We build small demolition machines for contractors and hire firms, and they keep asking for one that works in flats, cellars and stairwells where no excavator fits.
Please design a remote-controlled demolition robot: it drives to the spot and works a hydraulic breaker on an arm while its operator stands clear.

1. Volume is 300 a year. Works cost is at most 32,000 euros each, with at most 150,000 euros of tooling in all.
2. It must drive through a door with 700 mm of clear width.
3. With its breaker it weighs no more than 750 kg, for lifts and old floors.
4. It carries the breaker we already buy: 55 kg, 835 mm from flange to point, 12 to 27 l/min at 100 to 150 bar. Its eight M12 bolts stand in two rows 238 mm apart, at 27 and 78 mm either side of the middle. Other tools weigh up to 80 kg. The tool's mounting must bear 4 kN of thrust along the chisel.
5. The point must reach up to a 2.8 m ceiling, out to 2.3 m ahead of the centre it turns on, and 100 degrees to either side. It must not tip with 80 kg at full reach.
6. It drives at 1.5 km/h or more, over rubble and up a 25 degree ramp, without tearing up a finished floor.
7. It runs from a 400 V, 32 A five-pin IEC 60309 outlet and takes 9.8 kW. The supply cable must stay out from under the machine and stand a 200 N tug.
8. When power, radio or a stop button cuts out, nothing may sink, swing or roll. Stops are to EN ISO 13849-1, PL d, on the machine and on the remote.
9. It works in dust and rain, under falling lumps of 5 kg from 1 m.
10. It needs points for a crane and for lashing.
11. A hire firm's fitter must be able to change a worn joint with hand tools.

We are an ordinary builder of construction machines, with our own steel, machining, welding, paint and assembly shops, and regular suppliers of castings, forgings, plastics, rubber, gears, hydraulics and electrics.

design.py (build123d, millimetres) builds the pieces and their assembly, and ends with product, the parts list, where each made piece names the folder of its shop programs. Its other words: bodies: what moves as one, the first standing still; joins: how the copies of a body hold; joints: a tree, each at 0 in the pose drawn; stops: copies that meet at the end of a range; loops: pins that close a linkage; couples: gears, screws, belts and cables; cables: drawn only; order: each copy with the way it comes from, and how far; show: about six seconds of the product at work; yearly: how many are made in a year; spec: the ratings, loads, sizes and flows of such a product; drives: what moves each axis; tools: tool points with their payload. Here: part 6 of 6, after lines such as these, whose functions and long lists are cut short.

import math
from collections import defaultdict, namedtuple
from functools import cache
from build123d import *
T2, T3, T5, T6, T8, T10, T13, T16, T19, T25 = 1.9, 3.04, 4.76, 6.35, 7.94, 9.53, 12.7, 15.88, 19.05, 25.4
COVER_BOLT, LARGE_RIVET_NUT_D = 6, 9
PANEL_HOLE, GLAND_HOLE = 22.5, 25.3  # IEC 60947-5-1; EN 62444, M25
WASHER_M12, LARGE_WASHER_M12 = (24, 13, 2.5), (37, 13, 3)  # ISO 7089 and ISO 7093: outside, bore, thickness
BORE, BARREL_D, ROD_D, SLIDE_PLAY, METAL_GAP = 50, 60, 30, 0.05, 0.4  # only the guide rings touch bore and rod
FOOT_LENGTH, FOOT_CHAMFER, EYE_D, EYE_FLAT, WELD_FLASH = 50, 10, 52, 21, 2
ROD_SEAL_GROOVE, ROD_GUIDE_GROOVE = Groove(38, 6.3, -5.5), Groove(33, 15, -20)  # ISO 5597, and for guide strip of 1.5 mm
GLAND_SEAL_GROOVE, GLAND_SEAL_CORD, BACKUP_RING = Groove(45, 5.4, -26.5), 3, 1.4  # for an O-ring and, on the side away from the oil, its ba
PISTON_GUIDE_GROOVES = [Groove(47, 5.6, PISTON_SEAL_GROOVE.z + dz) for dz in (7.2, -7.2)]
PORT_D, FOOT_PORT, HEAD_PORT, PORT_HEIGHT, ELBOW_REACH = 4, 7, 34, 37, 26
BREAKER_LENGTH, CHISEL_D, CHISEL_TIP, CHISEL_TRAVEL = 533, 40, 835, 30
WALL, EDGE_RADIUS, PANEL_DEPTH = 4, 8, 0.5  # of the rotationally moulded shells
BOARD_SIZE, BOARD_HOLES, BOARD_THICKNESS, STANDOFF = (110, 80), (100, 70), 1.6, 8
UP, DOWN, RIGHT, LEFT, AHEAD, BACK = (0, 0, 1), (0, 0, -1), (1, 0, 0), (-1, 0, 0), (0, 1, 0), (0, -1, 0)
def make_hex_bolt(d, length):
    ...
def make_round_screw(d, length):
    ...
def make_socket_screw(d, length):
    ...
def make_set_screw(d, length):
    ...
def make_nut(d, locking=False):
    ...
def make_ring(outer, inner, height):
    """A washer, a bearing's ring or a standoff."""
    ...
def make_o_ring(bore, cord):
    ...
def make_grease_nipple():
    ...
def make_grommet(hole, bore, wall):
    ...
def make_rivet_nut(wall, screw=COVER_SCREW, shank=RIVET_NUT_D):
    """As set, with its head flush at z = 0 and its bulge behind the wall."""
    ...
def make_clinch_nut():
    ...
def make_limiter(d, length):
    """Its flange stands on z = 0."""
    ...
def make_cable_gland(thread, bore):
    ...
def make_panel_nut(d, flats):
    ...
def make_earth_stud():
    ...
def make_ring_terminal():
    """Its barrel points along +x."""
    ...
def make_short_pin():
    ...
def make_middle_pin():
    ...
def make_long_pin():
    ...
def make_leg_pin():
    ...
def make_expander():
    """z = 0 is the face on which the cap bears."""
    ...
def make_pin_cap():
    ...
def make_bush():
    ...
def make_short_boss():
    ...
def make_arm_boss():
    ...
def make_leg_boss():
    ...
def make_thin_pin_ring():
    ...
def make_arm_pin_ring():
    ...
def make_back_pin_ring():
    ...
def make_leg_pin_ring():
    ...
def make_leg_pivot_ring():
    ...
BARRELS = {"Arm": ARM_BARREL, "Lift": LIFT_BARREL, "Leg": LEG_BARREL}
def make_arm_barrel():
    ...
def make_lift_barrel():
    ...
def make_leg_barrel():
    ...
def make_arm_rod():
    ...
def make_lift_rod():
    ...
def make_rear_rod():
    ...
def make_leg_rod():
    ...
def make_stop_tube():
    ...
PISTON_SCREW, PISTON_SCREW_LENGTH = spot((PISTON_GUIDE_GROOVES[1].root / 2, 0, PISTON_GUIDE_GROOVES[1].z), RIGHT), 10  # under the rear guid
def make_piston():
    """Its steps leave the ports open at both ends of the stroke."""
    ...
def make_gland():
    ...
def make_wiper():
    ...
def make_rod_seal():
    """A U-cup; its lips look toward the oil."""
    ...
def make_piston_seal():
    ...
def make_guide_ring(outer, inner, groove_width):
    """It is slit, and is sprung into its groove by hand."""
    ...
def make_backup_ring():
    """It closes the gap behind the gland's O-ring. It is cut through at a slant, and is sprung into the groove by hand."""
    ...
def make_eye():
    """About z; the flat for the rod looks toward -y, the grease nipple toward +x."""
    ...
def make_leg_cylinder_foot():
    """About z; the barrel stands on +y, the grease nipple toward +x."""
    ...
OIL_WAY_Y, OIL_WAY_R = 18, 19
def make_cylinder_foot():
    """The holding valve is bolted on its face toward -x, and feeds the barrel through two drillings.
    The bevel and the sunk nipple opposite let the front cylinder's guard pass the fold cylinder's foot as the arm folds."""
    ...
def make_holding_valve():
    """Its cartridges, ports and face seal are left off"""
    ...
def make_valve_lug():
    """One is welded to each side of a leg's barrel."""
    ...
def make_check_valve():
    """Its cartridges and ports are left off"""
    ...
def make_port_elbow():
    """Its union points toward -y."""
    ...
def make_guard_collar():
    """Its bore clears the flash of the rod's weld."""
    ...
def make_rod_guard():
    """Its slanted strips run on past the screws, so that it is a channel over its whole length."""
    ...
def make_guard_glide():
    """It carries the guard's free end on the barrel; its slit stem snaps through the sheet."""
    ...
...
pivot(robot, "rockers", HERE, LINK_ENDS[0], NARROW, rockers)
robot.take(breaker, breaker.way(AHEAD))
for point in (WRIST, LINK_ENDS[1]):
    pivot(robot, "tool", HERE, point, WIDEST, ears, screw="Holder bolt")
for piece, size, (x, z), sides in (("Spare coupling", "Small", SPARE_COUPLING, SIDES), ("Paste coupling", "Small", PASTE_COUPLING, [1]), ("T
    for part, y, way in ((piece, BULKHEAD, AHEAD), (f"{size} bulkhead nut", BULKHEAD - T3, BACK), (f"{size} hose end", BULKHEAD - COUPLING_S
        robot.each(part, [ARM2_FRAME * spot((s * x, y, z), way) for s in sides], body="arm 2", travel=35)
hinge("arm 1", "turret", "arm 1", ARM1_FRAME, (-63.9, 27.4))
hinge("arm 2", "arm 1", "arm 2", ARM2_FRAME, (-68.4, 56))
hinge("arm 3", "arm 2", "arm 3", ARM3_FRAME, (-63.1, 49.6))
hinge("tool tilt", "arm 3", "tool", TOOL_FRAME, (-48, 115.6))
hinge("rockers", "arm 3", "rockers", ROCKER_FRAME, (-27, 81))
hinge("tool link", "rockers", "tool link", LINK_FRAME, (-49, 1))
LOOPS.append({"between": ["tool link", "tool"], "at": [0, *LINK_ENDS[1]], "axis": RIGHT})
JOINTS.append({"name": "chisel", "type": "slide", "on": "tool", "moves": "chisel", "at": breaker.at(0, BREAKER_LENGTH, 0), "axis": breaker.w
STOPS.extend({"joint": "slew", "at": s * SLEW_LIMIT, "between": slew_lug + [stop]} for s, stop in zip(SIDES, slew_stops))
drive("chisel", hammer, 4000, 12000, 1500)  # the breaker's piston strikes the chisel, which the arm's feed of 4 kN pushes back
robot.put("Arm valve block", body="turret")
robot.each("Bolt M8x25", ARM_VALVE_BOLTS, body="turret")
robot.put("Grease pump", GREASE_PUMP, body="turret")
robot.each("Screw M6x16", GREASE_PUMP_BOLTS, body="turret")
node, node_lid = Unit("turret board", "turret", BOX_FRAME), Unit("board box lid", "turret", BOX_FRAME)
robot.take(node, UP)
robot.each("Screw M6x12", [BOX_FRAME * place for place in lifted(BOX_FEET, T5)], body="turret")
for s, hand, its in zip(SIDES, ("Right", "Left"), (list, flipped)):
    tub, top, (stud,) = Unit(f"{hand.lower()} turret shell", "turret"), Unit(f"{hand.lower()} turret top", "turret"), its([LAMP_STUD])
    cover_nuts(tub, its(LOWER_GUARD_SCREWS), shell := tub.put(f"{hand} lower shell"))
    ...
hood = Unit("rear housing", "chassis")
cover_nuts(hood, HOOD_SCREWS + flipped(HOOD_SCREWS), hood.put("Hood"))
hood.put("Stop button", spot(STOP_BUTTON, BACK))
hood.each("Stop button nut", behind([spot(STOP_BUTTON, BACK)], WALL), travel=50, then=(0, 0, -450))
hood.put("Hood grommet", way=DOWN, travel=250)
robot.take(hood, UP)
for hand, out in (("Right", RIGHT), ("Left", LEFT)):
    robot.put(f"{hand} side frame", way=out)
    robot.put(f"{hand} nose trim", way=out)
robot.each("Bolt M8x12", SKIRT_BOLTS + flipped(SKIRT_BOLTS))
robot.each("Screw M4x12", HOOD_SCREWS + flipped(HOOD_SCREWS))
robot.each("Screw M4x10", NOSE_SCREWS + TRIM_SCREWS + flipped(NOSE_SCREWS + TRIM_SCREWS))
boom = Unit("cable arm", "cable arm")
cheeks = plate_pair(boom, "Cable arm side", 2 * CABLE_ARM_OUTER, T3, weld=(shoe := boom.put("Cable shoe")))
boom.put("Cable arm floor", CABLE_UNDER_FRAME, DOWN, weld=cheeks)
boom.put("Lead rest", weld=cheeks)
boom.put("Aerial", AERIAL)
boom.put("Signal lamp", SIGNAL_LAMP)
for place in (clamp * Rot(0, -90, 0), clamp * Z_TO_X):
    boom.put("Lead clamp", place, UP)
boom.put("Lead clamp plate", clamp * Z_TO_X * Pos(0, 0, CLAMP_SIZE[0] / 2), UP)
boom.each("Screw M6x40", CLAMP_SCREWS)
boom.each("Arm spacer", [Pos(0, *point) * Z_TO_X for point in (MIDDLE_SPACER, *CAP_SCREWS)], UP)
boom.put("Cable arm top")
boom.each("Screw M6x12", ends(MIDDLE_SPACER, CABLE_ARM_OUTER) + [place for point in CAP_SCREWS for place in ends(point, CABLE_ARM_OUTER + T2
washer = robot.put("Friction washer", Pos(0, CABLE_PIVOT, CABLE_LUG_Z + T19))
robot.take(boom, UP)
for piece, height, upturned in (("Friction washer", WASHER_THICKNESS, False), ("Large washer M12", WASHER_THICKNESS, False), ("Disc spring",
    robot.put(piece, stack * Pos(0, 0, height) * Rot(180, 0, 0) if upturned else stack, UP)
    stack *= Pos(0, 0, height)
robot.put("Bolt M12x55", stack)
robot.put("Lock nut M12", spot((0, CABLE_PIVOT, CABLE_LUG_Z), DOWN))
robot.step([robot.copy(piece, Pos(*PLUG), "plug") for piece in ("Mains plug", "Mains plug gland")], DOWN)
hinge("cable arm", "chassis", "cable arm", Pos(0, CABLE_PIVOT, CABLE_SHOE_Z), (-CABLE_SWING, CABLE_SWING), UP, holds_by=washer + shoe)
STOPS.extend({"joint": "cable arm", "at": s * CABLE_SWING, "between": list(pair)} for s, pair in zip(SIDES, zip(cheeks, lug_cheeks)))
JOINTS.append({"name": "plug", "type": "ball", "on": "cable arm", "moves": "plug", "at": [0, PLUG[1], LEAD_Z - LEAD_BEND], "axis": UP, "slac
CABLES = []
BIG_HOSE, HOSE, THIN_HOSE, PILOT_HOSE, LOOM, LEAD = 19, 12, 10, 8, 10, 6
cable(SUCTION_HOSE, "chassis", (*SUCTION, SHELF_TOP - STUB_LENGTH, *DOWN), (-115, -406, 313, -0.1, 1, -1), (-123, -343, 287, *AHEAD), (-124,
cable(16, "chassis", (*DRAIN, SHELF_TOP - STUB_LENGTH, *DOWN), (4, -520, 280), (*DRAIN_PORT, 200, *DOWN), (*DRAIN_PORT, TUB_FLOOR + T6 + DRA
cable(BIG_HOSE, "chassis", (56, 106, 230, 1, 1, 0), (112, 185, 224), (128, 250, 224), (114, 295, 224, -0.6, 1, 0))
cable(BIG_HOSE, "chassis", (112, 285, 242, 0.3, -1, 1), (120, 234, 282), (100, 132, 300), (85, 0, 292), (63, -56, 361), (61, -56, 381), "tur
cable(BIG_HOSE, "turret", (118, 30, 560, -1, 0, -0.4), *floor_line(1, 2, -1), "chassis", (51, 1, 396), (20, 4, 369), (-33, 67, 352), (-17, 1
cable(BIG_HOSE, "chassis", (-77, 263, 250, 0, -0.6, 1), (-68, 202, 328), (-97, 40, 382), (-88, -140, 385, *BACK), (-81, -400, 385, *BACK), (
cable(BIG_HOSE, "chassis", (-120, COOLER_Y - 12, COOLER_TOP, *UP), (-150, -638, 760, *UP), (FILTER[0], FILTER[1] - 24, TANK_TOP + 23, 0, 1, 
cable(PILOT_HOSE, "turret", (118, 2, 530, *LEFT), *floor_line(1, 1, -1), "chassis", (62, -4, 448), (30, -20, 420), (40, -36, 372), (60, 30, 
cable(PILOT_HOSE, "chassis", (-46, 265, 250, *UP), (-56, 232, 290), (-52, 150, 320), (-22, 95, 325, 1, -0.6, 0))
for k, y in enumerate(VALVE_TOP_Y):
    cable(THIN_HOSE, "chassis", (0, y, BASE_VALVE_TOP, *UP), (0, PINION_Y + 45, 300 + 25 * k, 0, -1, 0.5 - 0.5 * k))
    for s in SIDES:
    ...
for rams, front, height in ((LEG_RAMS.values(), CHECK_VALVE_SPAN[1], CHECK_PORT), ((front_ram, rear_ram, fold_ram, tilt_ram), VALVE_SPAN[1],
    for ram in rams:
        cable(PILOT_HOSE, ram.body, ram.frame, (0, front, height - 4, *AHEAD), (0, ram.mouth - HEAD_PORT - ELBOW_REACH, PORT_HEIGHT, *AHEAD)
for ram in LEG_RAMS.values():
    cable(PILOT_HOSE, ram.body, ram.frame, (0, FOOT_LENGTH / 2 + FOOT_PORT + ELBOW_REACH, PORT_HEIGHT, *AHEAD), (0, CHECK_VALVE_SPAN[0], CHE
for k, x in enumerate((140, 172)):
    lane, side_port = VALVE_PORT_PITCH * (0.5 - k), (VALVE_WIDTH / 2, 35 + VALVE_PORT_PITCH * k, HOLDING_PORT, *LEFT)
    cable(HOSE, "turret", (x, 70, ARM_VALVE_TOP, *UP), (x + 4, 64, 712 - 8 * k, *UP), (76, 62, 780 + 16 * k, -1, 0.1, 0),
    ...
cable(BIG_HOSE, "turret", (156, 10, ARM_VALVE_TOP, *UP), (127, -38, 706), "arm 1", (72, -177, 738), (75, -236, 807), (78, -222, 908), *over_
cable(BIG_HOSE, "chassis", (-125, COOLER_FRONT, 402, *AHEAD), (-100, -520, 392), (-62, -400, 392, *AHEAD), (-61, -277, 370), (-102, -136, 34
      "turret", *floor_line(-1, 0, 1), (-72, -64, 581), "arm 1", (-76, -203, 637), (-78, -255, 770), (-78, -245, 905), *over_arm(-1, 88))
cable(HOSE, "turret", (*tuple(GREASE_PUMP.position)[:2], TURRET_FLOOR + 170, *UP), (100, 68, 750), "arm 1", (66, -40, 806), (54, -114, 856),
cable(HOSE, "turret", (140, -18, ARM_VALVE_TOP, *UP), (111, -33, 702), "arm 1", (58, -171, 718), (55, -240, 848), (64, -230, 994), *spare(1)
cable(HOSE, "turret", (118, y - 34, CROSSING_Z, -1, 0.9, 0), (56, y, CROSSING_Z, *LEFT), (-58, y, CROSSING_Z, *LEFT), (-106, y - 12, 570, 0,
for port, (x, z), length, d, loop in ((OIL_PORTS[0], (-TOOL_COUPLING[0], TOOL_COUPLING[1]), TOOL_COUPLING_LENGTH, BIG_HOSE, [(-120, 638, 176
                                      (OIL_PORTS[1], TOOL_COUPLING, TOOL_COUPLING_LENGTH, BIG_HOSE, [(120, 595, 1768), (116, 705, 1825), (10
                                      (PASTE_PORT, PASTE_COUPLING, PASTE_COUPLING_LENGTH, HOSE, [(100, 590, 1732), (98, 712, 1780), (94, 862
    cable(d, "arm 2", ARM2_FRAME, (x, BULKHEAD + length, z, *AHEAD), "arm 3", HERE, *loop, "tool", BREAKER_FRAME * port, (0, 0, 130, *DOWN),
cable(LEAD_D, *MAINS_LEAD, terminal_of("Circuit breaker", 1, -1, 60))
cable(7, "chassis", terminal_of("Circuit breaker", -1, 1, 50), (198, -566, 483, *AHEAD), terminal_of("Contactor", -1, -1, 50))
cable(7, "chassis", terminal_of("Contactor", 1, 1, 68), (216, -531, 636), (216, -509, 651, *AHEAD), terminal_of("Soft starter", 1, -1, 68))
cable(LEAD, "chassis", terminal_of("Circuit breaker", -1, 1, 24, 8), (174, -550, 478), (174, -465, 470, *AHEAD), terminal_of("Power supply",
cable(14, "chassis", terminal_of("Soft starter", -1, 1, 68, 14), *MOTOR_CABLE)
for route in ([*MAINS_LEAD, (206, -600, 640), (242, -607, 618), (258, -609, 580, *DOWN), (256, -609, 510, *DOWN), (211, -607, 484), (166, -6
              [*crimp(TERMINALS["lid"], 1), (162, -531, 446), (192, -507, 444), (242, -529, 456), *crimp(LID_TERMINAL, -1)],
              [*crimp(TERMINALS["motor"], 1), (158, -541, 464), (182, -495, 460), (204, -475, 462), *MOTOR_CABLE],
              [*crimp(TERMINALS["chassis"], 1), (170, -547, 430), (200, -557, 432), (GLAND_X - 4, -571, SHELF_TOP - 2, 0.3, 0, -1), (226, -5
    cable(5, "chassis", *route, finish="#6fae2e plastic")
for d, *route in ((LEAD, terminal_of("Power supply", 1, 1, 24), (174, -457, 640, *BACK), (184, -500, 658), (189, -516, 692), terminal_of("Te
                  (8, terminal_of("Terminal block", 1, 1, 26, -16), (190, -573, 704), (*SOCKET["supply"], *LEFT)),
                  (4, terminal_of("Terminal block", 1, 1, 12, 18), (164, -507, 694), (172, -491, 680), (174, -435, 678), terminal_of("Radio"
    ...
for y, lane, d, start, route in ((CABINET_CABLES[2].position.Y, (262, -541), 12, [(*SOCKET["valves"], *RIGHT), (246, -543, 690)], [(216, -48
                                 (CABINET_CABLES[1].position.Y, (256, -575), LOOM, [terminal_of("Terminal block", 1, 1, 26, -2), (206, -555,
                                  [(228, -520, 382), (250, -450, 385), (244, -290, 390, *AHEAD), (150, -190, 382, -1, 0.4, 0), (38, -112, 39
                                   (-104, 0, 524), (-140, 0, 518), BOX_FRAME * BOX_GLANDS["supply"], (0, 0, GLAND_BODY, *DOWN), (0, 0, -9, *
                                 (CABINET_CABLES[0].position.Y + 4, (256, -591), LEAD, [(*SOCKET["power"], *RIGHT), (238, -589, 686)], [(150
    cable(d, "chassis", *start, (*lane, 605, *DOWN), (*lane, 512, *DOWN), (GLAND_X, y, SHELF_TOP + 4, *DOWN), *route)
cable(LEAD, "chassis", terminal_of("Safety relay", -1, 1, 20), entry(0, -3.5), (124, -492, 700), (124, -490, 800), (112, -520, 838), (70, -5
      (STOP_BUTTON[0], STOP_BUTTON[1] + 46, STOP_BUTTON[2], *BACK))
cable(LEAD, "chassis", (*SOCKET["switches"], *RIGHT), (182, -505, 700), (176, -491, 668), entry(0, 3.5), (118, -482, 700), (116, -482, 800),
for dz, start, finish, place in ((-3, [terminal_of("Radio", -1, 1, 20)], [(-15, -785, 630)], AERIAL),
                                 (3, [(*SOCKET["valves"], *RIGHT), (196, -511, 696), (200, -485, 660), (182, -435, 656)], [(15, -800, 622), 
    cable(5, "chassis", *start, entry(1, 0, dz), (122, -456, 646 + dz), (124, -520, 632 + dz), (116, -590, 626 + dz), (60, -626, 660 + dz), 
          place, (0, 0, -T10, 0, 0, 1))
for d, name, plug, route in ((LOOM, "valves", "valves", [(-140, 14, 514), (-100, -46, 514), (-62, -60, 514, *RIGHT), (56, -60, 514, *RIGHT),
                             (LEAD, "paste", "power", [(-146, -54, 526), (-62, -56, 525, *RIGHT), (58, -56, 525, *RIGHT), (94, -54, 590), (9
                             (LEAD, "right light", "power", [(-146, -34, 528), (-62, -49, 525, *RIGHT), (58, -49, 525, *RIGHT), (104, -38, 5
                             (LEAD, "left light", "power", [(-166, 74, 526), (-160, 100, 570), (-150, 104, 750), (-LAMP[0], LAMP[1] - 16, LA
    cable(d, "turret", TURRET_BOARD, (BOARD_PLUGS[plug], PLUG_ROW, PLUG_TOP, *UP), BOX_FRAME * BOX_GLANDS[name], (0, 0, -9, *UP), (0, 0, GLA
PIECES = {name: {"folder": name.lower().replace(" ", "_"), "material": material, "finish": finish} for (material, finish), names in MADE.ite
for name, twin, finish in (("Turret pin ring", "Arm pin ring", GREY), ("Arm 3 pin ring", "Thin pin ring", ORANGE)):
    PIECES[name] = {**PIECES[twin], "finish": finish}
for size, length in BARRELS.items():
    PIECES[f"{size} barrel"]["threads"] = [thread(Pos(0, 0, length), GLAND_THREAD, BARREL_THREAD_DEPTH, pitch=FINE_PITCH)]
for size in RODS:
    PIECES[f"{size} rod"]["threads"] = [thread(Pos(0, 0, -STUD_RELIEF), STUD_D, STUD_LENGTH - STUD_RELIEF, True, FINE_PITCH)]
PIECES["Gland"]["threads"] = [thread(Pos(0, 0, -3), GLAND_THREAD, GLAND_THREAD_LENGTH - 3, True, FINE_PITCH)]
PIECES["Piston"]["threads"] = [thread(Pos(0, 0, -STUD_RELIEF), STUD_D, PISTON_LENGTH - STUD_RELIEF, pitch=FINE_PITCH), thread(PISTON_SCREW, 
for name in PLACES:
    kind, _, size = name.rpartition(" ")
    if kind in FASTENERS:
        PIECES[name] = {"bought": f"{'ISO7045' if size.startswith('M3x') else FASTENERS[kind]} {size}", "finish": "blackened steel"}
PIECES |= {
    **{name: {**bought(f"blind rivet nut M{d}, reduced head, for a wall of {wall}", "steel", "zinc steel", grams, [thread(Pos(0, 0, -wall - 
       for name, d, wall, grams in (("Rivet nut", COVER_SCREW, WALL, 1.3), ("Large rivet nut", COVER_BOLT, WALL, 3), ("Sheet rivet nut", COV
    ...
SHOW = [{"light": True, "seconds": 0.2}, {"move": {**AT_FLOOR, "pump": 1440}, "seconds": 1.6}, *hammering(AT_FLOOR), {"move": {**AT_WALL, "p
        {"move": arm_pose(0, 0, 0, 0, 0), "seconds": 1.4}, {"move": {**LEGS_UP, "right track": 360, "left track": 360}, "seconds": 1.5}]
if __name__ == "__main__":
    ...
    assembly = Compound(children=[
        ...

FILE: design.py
        *[at * make_crossbeam_web() for at in PLACES["Crossbeam web"]],  # Crossbeam web
        *[at * make_back_pin_ring() for at in PLACES["Back pin ring"]],  # Back pin ring
        *[at * make_thin_pin_ring() for at in PLACES["Thin pin ring"]],  # Thin pin ring
        *[at * make_leg_boss() for at in PLACES["Leg boss"]],  # Leg boss
        *[at * make_cable_lug() for at in PLACES["Cable lug"]],  # Cable lug
        *[at * make_lug_cheek() for at in PLACES["Lug cheek"]],  # Lug cheek
        *[at * make_grille() for at in PLACES["Grille"]],  # Grille
        *[at * make_type_plate() for at in PLACES["Type plate"]],  # Type plate
        *[at * make_hose_cover() for at in PLACES["Hose cover"]],  # Hose cover
        *[at * make_cooler_bracket() for at in PLACES["Cooler bracket"]],  # Cooler bracket
        *[at * make_bush() for at in PLACES["Bush"]],  # Bush
        *[at * make_grease_nipple() for at in PLACES["Grease nipple"]],  # Grease nipple
        *[at * make_cooler() for at in PLACES["Oil cooler"]],  # Oil cooler
        *[at * make_round_screw(6, 12) for at in PLACES["Screw M6x12"]],  # Screw M6x12
        *[at * make_fan() for at in PLACES["Cooler fan"]],  # Cooler fan
        *[at * make_round_screw(4, 16) for at in PLACES["Screw M4x16"]],  # Screw M4x16
        *[at * make_nut(10, locking=True) for at in PLACES["Lock nut M10"]],  # Lock nut M10
        *[at * make_leg_shell() for at in PLACES["Leg shell"]],  # Leg shell
        *[at * make_leg_pin_ring() for at in PLACES["Leg pin ring"]],  # Leg pin ring
        *[at * make_leg_pivot_ring() for at in PLACES["Leg pivot ring"]],  # Leg pivot ring
        *[at * make_leg_stop() for at in PLACES["Leg stop"]],  # Leg stop
        *[at * make_leg_belly() for at in PLACES["Leg belly"]],  # Leg belly
        *[at * make_sole_plate() for at in PLACES["Sole plate"]],  # Sole plate
        *[at * make_foot_pad() for at in PLACES["Foot pad"]],  # Foot pad
        *[at * make_limiter(8, PAD_GRIP - PAD_SQUEEZE) for at in PLACES["Limiter M8"]],  # Limiter M8
        *[at * make_hex_bolt(8, 20) for at in PLACES["Bolt M8x20"]],  # Bolt M8x20
        *[at * make_leg_cylinder_foot() for at in PLACES["Leg cylinder foot"]],  # Leg cylinder foot
        *[at * make_leg_barrel() for at in PLACES["Leg barrel"]],  # Leg barrel
        *[at * make_holding_valve() for at in PLACES["Holding valve"]],  # Holding valve
        *[at * make_port_elbow() for at in PLACES["Port elbow"]],  # Port elbow
        *[at * make_valve_lug() for at in PLACES["Valve lug"]],  # Valve lug
        *[at * make_check_valve() for at in PLACES["Check valve"]],  # Check valve
        *[at * make_socket_screw(6, 25) for at in PLACES["Socket screw M6x25"]],  # Socket screw M6x25
        *[at * make_socket_screw(6, 30) for at in PLACES["Socket screw M6x30"]],  # Socket screw M6x30
        *[at * make_foot_hood() for at in PLACES["Foot hood"]],  # Foot hood
        *[at * make_eye() for at in PLACES["Rod eye"]],  # Rod eye
        *[at * make_leg_rod() for at in PLACES["Leg rod"]],  # Leg rod
        *[at * make_gland() for at in PLACES["Gland"]],  # Gland
        *[at * make_piston_seal() for at in PLACES["Piston seal"]],  # Piston seal
        *[at * make_rod_seal() for at in PLACES["Rod seal"]],  # Rod seal
        *[at * make_o_ring(GLAND_SEAL_GROOVE.root, GLAND_SEAL_CORD) for at in PLACES["Gland seal"]],  # Gland seal
        *[at * make_backup_ring() for at in PLACES["Back-up ring"]],  # Back-up ring
        *[at * make_wiper() for at in PLACES["Wiper"]],  # Wiper
        *[at * make_guide_ring(ROD_GUIDE_GROOVE.root, ROD_D, ROD_GUIDE_GROOVE.width) for at in PLACES["Rod guide ring"]],  # Rod guide ring
        *[at * make_guide_ring(BORE - SLIDE_PLAY, PISTON_GUIDE_GROOVES[0].root, PISTON_GUIDE_GROOVES[0].width) for at in PLACES["Piston guide ring"]],  # Piston guide ring
        *[at * make_set_screw(5, PISTON_SCREW_LENGTH) for at in PLACES["Piston screw"]],  # Piston screw
        *[at * make_piston() for at in PLACES["Piston"]],  # Piston
        *[at * make_o_ring(17, 2) for at in PLACES["Stud seal"]],  # Stud seal
        *[at * make_long_pin() for at in PLACES["Long pin"]],  # Long pin
        *[at * make_leg_pin() for at in PLACES["Leg pin"]],  # Leg pin
        *[at * make_expander() for at in PLACES["Expander sleeve"]],  # Expander sleeve
        *[at * make_pin_cap() for at in PLACES["Pin cap"]],  # Pin cap
        *[at * make_short_pin() for at in PLACES["Short pin"]],  # Short pin
        *[at * make_crossbeam_lid() for at in PLACES["Crossbeam lid"]],  # Crossbeam lid
        *[at * make_round_screw(6, 10) for at in PLACES["Screw M6x10"]],  # Screw M6x10
        *[at * make_front_plate() for at in PLACES["Front plate"]],  # Front plate
        *[at * make_slew_deck() for at in PLACES["Slew deck"]],  # Slew deck
        *[at * make_cover_post() for at in PLACES["Cover post"]],  # Cover post
        *[at * make_slew_stop() for at in PLACES["Slew stop"]],  # Slew stop
        *[at * make_inner_slew_ring() for at in PLACES["Inner slew ring"]],  # Inner slew ring
        *[at * make_outer_slew_ring() for at in PLACES["Outer slew ring"]],  # Outer slew ring
        *[at * make_slew_motor() for at in PLACES["Slew motor"]],  # Slew motor
        *[at * make_slew_shaft() for at in PLACES["Slew motor shaft"]],  # Slew motor shaft
        *[at * make_pinion() for at in PLACES["Slew pinion"]],  # Slew pinion
        *[at * make_tank() for at in PLACES["Oil tank"]],  # Oil tank
        *[at * make_filler() for at in PLACES["Filler"]],  # Filler
        *[at * make_level_switch() for at in PLACES["Level switch"]],  # Level switch
        *[at * make_hose_stub(25) for at in PLACES["Suction stub"]],  # Suction stub
        *[at * make_hose_stub(13) for at in PLACES["Drain stub"]],  # Drain stub
        *[at * make_sight_glass() for at in PLACES["Sight glass"]],  # Sight glass
        *[at * make_drain_port() for at in PLACES["Drain port"]],  # Drain port
        *[at * make_return_filter() for at in PLACES["Return filter"]],  # Return filter
        *[at * make_tank_pad() for at in PLACES["Tank pad"]],  # Tank pad
        *[at * make_cabinet() for at in PLACES["Cabinet"]],  # Cabinet
        *[at * make_cabinet_side() for at in PLACES["Cabinet side"]],  # Cabinet side
        *[at * make_cabinet_lid() for at in PLACES["Cabinet lid"]],  # Cabinet lid

        *[at * make_clinch_nut() for at in PLACES["Clinch nut"]],  # Clinch nut
        *[at * make_rivet_nut(T2) for at in PLACES["Sheet rivet nut"]],  # Sheet rivet nut
        *[at * make_earth_stud() for at in PLACES["Earth stud"]],  # Earth stud
        *[at * make_ring_terminal() for at in PLACES["Ring terminal"]],  # Ring terminal
        *[at * make_nut(6, locking=True) for at in PLACES["Lock nut M6"]],  # Lock nut M6
        *[at * make_cabinet_seal() for at in PLACES["Cabinet seal"]],  # Cabinet seal
        *[at * make_grommet(PANEL_HOLE, 17, T2) for at in PLACES["Cabinet grommet"]],  # Cabinet grommet
        *[at * make_cable_gland(25, 16) for at in PLACES["Mains gland"]],  # Mains gland
        *[at * make_panel_nut(25, 32) for at in PLACES["Gland nut"]],  # Gland nut
        *[at * make_cable_gland(25, 14) for at in PLACES["Motor gland"]],  # Motor gland
        *[at * make_ring(4.2, 3, STANDOFF) for at in PLACES["Standoff"]],  # Standoff
        *[at * make_control_board() for at in PLACES["Control board"]],  # Control board
        *[at * make_round_screw(3, 6) for at in PLACES["Screw M3x6"]],  # Screw M3x6
        *[at * make_switchgear("Circuit breaker") for at in PLACES["Circuit breaker"]],  # Circuit breaker
        *[at * make_round_screw(4, 10) for at in PLACES["Screw M4x10"]],  # Screw M4x10
        *[at * make_switchgear("Contactor") for at in PLACES["Contactor"]],  # Contactor
        *[at * make_switchgear("Soft starter") for at in PLACES["Soft starter"]],  # Soft starter
        *[at * make_switchgear("Power supply") for at in PLACES["Power supply"]],  # Power supply
        *[at * make_switchgear("Radio") for at in PLACES["Radio"]],  # Radio
        *[at * make_switchgear("Terminal block") for at in PLACES["Terminal block"]],  # Terminal block
        *[at * make_switchgear("Safety relay") for at in PLACES["Safety relay"]],  # Safety relay
        *[at * make_switchgear("Motor monitor") for at in PLACES["Motor monitor"]],  # Motor monitor
        *[at * make_shelf() for at in PLACES["Shelf"]],  # Shelf
        *[at * make_tank_stop() for at in PLACES["Tank stop"]],  # Tank stop
        *[at * make_round_screw(6, 8) for at in PLACES["Screw M6x8"]],  # Screw M6x8
        *[at * make_tank_strap() for at in PLACES["Tank strap"]],  # Tank strap
        *[at * make_deck_cover() for at in PLACES["Deck cover"]],  # Deck cover
        *[at * make_nose_cover() for at in PLACES["Nose cover"]],  # Nose cover
        *[at * make_turret_floor() for at in PLACES["Turret floor"]],  # Turret floor
        *[at * make_turret_cheek() for at in PLACES["Turret cheek"]],  # Turret cheek
        *[at * make_right_lifting_post() for at in PLACES["Right lifting post"]],  # Right lifting post
        *[at * make_left_lifting_post() for at in PLACES["Left lifting post"]],  # Left lifting post
        *[at * make_floor_grommet(BIG_HOSE, PILOT_HOSE, BIG_HOSE) for at in PLACES["Right floor grommet"]],  # Right floor grommet
        *[at * make_floor_grommet(BIG_HOSE, LOOM) for at in PLACES["Left floor grommet"]],  # Left floor grommet
        *[at * make_slew_lug() for at in PLACES["Slew lug"]],  # Slew lug
        *[at * make_arm_pin_ring() for at in PLACES["Turret pin ring"]],  # Turret pin ring
        *[at * make_slot_grommet() for at in PLACES["Slot grommet"]],  # Slot grommet
        *[at * make_cylinder_foot() for at in PLACES["Cylinder foot"]],  # Cylinder foot
        *[at * make_lift_barrel() for at in PLACES["Lift barrel"]],  # Lift barrel
        *[at * make_lift_rod() for at in PLACES["Lift rod"]],  # Lift rod
        *[at * make_rear_rod() for at in PLACES["Rear rod"]],  # Rear rod
        *[at * make_guard_collar() for at in PLACES["Guard collar"]],  # Guard collar
        *[at * make_stop_tube() for at in PLACES["Stop tube"]],  # Stop tube
        *[at * make_set_screw(6, 6) for at in PLACES["Set screw"]],  # Set screw
        *[at * make_rod_guard() for at in PLACES["Rod guard"]],  # Rod guard
        *[at * make_guard_glide() for at in PLACES["Guard glide"]],  # Guard glide
        *[at * make_arm_barrel() for at in PLACES["Arm barrel"]],  # Arm barrel
        *[at * make_arm_rod() for at in PLACES["Arm rod"]],  # Arm rod
        *[at * make_arm1_web() for at in PLACES["Arm 1 web"]],  # Arm 1 web
        *[at * make_arm1_side() for at in PLACES["Arm 1 side"]],  # Arm 1 side
        *[at * make_arm_boss() for at in PLACES["Arm boss"]],  # Arm boss
        *[at * make_arm2_top() for at in PLACES["Arm 2 top"]],  # Arm 2 top
        *[at * make_arm2_side() for at in PLACES["Arm 2 side"]],  # Arm 2 side
        *[at * make_arm2_belly() for at in PLACES["Arm 2 belly"]],  # Arm 2 belly
        *[at * make_heel_plate() for at in PLACES["Heel plate"]],  # Heel plate
        *[at * make_heel_lug() for at in PLACES["Heel lug"]],  # Heel lug
        *[at * make_arm_pin_ring() for at in PLACES["Arm pin ring"]],  # Arm pin ring
        *[at * make_coupling_guard() for at in PLACES["Coupling guard"]],  # Coupling guard
        *[at * make_guard_tab() for at in PLACES["Guard tab"]],  # Guard tab
        *[at * make_hex_bolt(8, 12) for at in PLACES["Bolt M8x12"]],  # Bolt M8x12
        *[at * make_arm3_web() for at in PLACES["Arm 3 web"]],  # Arm 3 web
        *[at * make_arm3_right_side() for at in PLACES["Arm 3 right side"]],  # Arm 3 right side
        *[at * make_arm3_left_side() for at in PLACES["Arm 3 left side"]],  # Arm 3 left side
        *[at * make_arm3_back() for at in PLACES["Arm 3 back"]],  # Arm 3 back
        *[at * make_thin_pin_ring() for at in PLACES["Arm 3 pin ring"]],  # Arm 3 pin ring
        *[at * make_short_boss() for at in PLACES["Short boss"]],  # Short boss
        *[at * make_link_plate() for at in PLACES["Link plate"]],  # Link plate
        *[at * make_holder_plate() for at in PLACES["Holder plate"]],  # Holder plate
        *[at * make_holder_ear() for at in PLACES["Holder ear"]],  # Holder ear
        *[at * make_breaker_body() for at in PLACES["Breaker"]],  # Breaker
        *[at * make_chisel() for at in PLACES["Chisel"]],  # Chisel
        *[at * make_chisel_bush() for at in PLACES["Chisel bush"]],  # Chisel bush
        *[at * make_retainer() for at in PLACES["Chisel retainer"]],  # Chisel retainer
        *[at * make_breaker_screw() for at in PLACES["Breaker screw"]],  # Breaker screw
        *[at * make_port_fitting(OIL_THREAD) for at in PLACES["Port fitting"]],  # Port fitting
        *[at * make_port_fitting(PASTE_THREAD) for at in PLACES["Paste fitting"]],  # Paste fitting
        *[at * make_hex_bolt(12, 55) for at in PLACES["Bolt M12x55"]],  # Bolt M12x55
        *[at * make_ring(*WASHER_M12) for at in PLACES["Washer M12"]],  # Washer M12
        *[at * make_nut(12) for at in PLACES["Breaker nut"]],  # Breaker nut
        *[at * make_nut(12, locking=True) for at in PLACES["Lock nut M12"]],  # Lock nut M12
        *[at * make_middle_pin() for at in PLACES["Middle pin"]],  # Middle pin
        *[at * make_rocker() for at in PLACES["Rocker"]],  # Rocker
        *[at * make_hex_bolt(10, 20) for at in PLACES["Holder bolt"]],  # Holder bolt
        *[at * make_spare_coupling() for at in PLACES["Spare coupling"]],  # Spare coupling
        *[at * make_panel_nut(14, 19) for at in PLACES["Small bulkhead nut"]],  # Small bulkhead nut
        *[at * make_panel_nut(22, 30) for at in PLACES["Tool bulkhead nut"]],  # Tool bulkhead nut
        *[at * make_hose_end(14) for at in PLACES["Small hose end"]],  # Small hose end
        *[at * make_paste_coupling() for at in PLACES["Paste coupling"]],  # Paste coupling
        *[at * make_tool_coupling() for at in PLACES["Tool coupling"]],  # Tool coupling
        *[at * make_hose_end(22) for at in PLACES["Tool hose end"]],  # Tool hose end
        *[at * make_arm_valve() for at in PLACES["Arm valve block"]],  # Arm valve block
        *[at * make_hex_bolt(8, 25) for at in PLACES["Bolt M8x25"]],  # Bolt M8x25
        *[at * make_grease_pump() for at in PLACES["Grease pump"]],  # Grease pump
        *[at * make_round_screw(6, 16) for at in PLACES["Screw M6x16"]],  # Screw M6x16
        *[at * make_board_bracket() for at in PLACES["Board bracket"]],  # Board bracket
        *[at * make_board_box() for at in PLACES["Board box"]],  # Board box
        *[at * make_board_box_lid() for at in PLACES["Board box lid"]],  # Board box lid
        *[at * make_board_box_gasket() for at in PLACES["Board box gasket"]],  # Board box gasket
        *[at * make_cable_gland(16, LOOM) for at in PLACES["Loom gland"]],  # Loom gland
        *[at * make_cable_gland(16, LEAD) for at in PLACES["Lead gland"]],  # Lead gland
        *[at * make_round_screw(4, 30) for at in PLACES["Screw M4x30"]],  # Screw M4x30
        *[at * make_right_lower_shell() for at in PLACES["Right lower shell"]],  # Right lower shell
        *[at * make_rivet_nut(WALL) for at in PLACES["Rivet nut"]],  # Rivet nut
        *[at * make_rivet_nut(WALL, COVER_BOLT, LARGE_RIVET_NUT_D) for at in PLACES["Large rivet nut"]],  # Large rivet nut
        *[at * make_hex_bolt(6, 16) for at in PLACES["Bolt M6x16"]],  # Bolt M6x16
        *[at * make_limiter(6, WALL) for at in PLACES["Limiter M6"]],  # Limiter M6
        *[at * make_right_upper_shell() for at in PLACES["Right upper shell"]],  # Right upper shell
        *[at * make_headlight() for at in PLACES["Headlight"]],  # Headlight
        *[at * make_headlight_lens() for at in PLACES["Headlight lens"]],  # Headlight lens
        *[at * make_limiter(10, WALL) for at in PLACES["Limiter M10"]],  # Limiter M10
        *[at * make_right_turret_lid() for at in PLACES["Right turret lid"]],  # Right turret lid

        *[at * make_round_screw(4, 12) for at in PLACES["Screw M4x12"]],  # Screw M4x12
        *[at * make_right_turret_guard() for at in PLACES["Right turret guard"]],  # Right turret guard
        *[at * make_left_lower_shell() for at in PLACES["Left lower shell"]],  # Left lower shell
        *[at * make_left_upper_shell() for at in PLACES["Left upper shell"]],  # Left upper shell
        *[at * make_left_turret_lid() for at in PLACES["Left turret lid"]],  # Left turret lid
        *[at * make_left_turret_guard() for at in PLACES["Left turret guard"]],  # Left turret guard
        *[at * make_hood() for at in PLACES["Hood"]],  # Hood
        *[at * make_stop_button() for at in PLACES["Stop button"]],  # Stop button
        *[at * make_panel_nut(22, 27) for at in PLACES["Stop button nut"]],  # Stop button nut
        *[at * make_hood_grommet() for at in PLACES["Hood grommet"]],  # Hood grommet
        *[at * make_right_side_frame() for at in PLACES["Right side frame"]],  # Right side frame
        *[at * make_right_nose_trim() for at in PLACES["Right nose trim"]],  # Right nose trim
        *[at * make_left_side_frame() for at in PLACES["Left side frame"]],  # Left side frame
        *[at * make_left_nose_trim() for at in PLACES["Left nose trim"]],  # Left nose trim
        *[at * make_cable_shoe() for at in PLACES["Cable shoe"]],  # Cable shoe
        *[at * make_cable_arm_side() for at in PLACES["Cable arm side"]],  # Cable arm side
        *[at * make_cable_arm_floor() for at in PLACES["Cable arm floor"]],  # Cable arm floor
        *[at * make_cable_arm_top() for at in PLACES["Cable arm top"]],  # Cable arm top
        *[at * make_aerial() for at in PLACES["Aerial"]],  # Aerial
        *[at * make_signal_lamp() for at in PLACES["Signal lamp"]],  # Signal lamp
        *[at * make_lead_rest() for at in PLACES["Lead rest"]],  # Lead rest
        *[at * make_arm_spacer() for at in PLACES["Arm spacer"]],  # Arm spacer
        *[at * make_clamp_half() for at in PLACES["Lead clamp"]],  # Lead clamp
        *[at * clamp_block(CLAMP_PLATE, 6) for at in PLACES["Lead clamp plate"]],  # Lead clamp plate
        *[at * make_round_screw(6, 40) for at in PLACES["Screw M6x40"]],  # Screw M6x40
        *[at * make_ring(*LARGE_WASHER_M12) for at in PLACES["Friction washer"]],  # Friction washer
        *[at * make_ring(*LARGE_WASHER_M12) for at in PLACES["Large washer M12"]],  # Large washer M12
        *[at * make_disc_spring() for at in PLACES["Disc spring"]],  # Disc spring
        *[at * make_plug() for at in PLACES["Mains plug"]],  # Mains plug
        *[at * make_plug_gland() for at in PLACES["Mains plug gland"]],  # Mains plug gland
    ])

product = {
    "name": "Remote-controlled demolition robot",
    "yearly": 300,
    "pieces": PIECES,
    "bodies": BODIES,
    "joins": JOINS,
    "joints": JOINTS,
    "stops": STOPS,
    "loops": LOOPS,
    "couples": COUPLES,
    "drives": DRIVES,
    "tools": [{"on": "Holder plate-1", "at": breaker.at(0, BREAKER_LENGTH / 2, 0), "payload_kg": 25}],  # 80 kg on the holder, of which the breaker is 55
    # 400 V, three phases and earth, 32 A plug, from the site's 30 mA residual-current breaker: mains lead, 20 A breaker, contactor, soft starter, motor cable, pump motor (9.6 kW, 18 A).
    # Earth, 6 mm2: from the mains lead to the cabinet's stud, and from there to the lid's stud, the motor cable and a screw of its own in the deck rail.
    # 24 V, 10 A: the power supply behind the breaker feeds the terminal block, and that the radio, the safety relay, the cabinet's board and, through the slew loom, the turret's; CAN runs with it.
    # Stop: the button's two contacts lie in series with the radio's two, which open at the remote's stop or when its signal is lost. They hold the safety relay, which watches the contactor's mirror contact.
    #   Two of its contacts in series feed the contactor's coil and the switched 24 V of all valve coils; the dump valve opens without it. Its signalling contact tells the board.
    # Cabinet board: 14 valve coils of 0.27 A (tracks, outriggers, slew) and the dump valve's by the valve loom; signal lamp; fan, 3.3 A, by its lead;
    #   the soft starter's control, through the contact of the motor monitor, which has leads to the phases and, in the motor cable, to the motor's thermistors;
    #   inputs from the oil level and temperature switch, and by CAN from the radio, whose aerial is on the cable arm.
    # Turret board, in a sealed box: 12 valve coils of 0.27 A (four arm cylinders, breaker, spare lines) by the valve loom; two headlights, 1.3 A; paste pump, 0.8 A.
    # Tracks and arm don't work together, so seven coils at most are on: 8.1 A in all. Without oil, holding valves and brakes lock every axis.
    # Each lead, loom and hose is drawn as one line for all its cores, and most hose ends and crimped plugs are left off
    # The operator steers by eye, and no axis has an encoder yet. Still missing are the sensors that stop the push, keep the arm folded until the feet bear, and keep the chisel off the machine's front.
    "cables": CABLES,
    "order": GROUPS + robot.steps,
    "show": SHOW,
    "spec": {"grams": 589000 + 55000, "volts": 400, "watts": 9800,
             "loads": [*[{"in": f"{size} barrel-1", "bar": PEAK_BAR} for size in BARRELS], {"on": "Holder plate-1", "newtons": 4000, "way": breaker.way(BACK), "at": breaker.at(0, 0, 0)}],
             "flows": [{"of": "oil", "bar": PEAK_BAR, "in": fold_ram.at(0, OIL_WAY_Y, BARREL_D / 2 - 1), "out": fold_ram.at(0, FOOT_LENGTH, 0), "bore": PORT_D - 0.5}]},
}
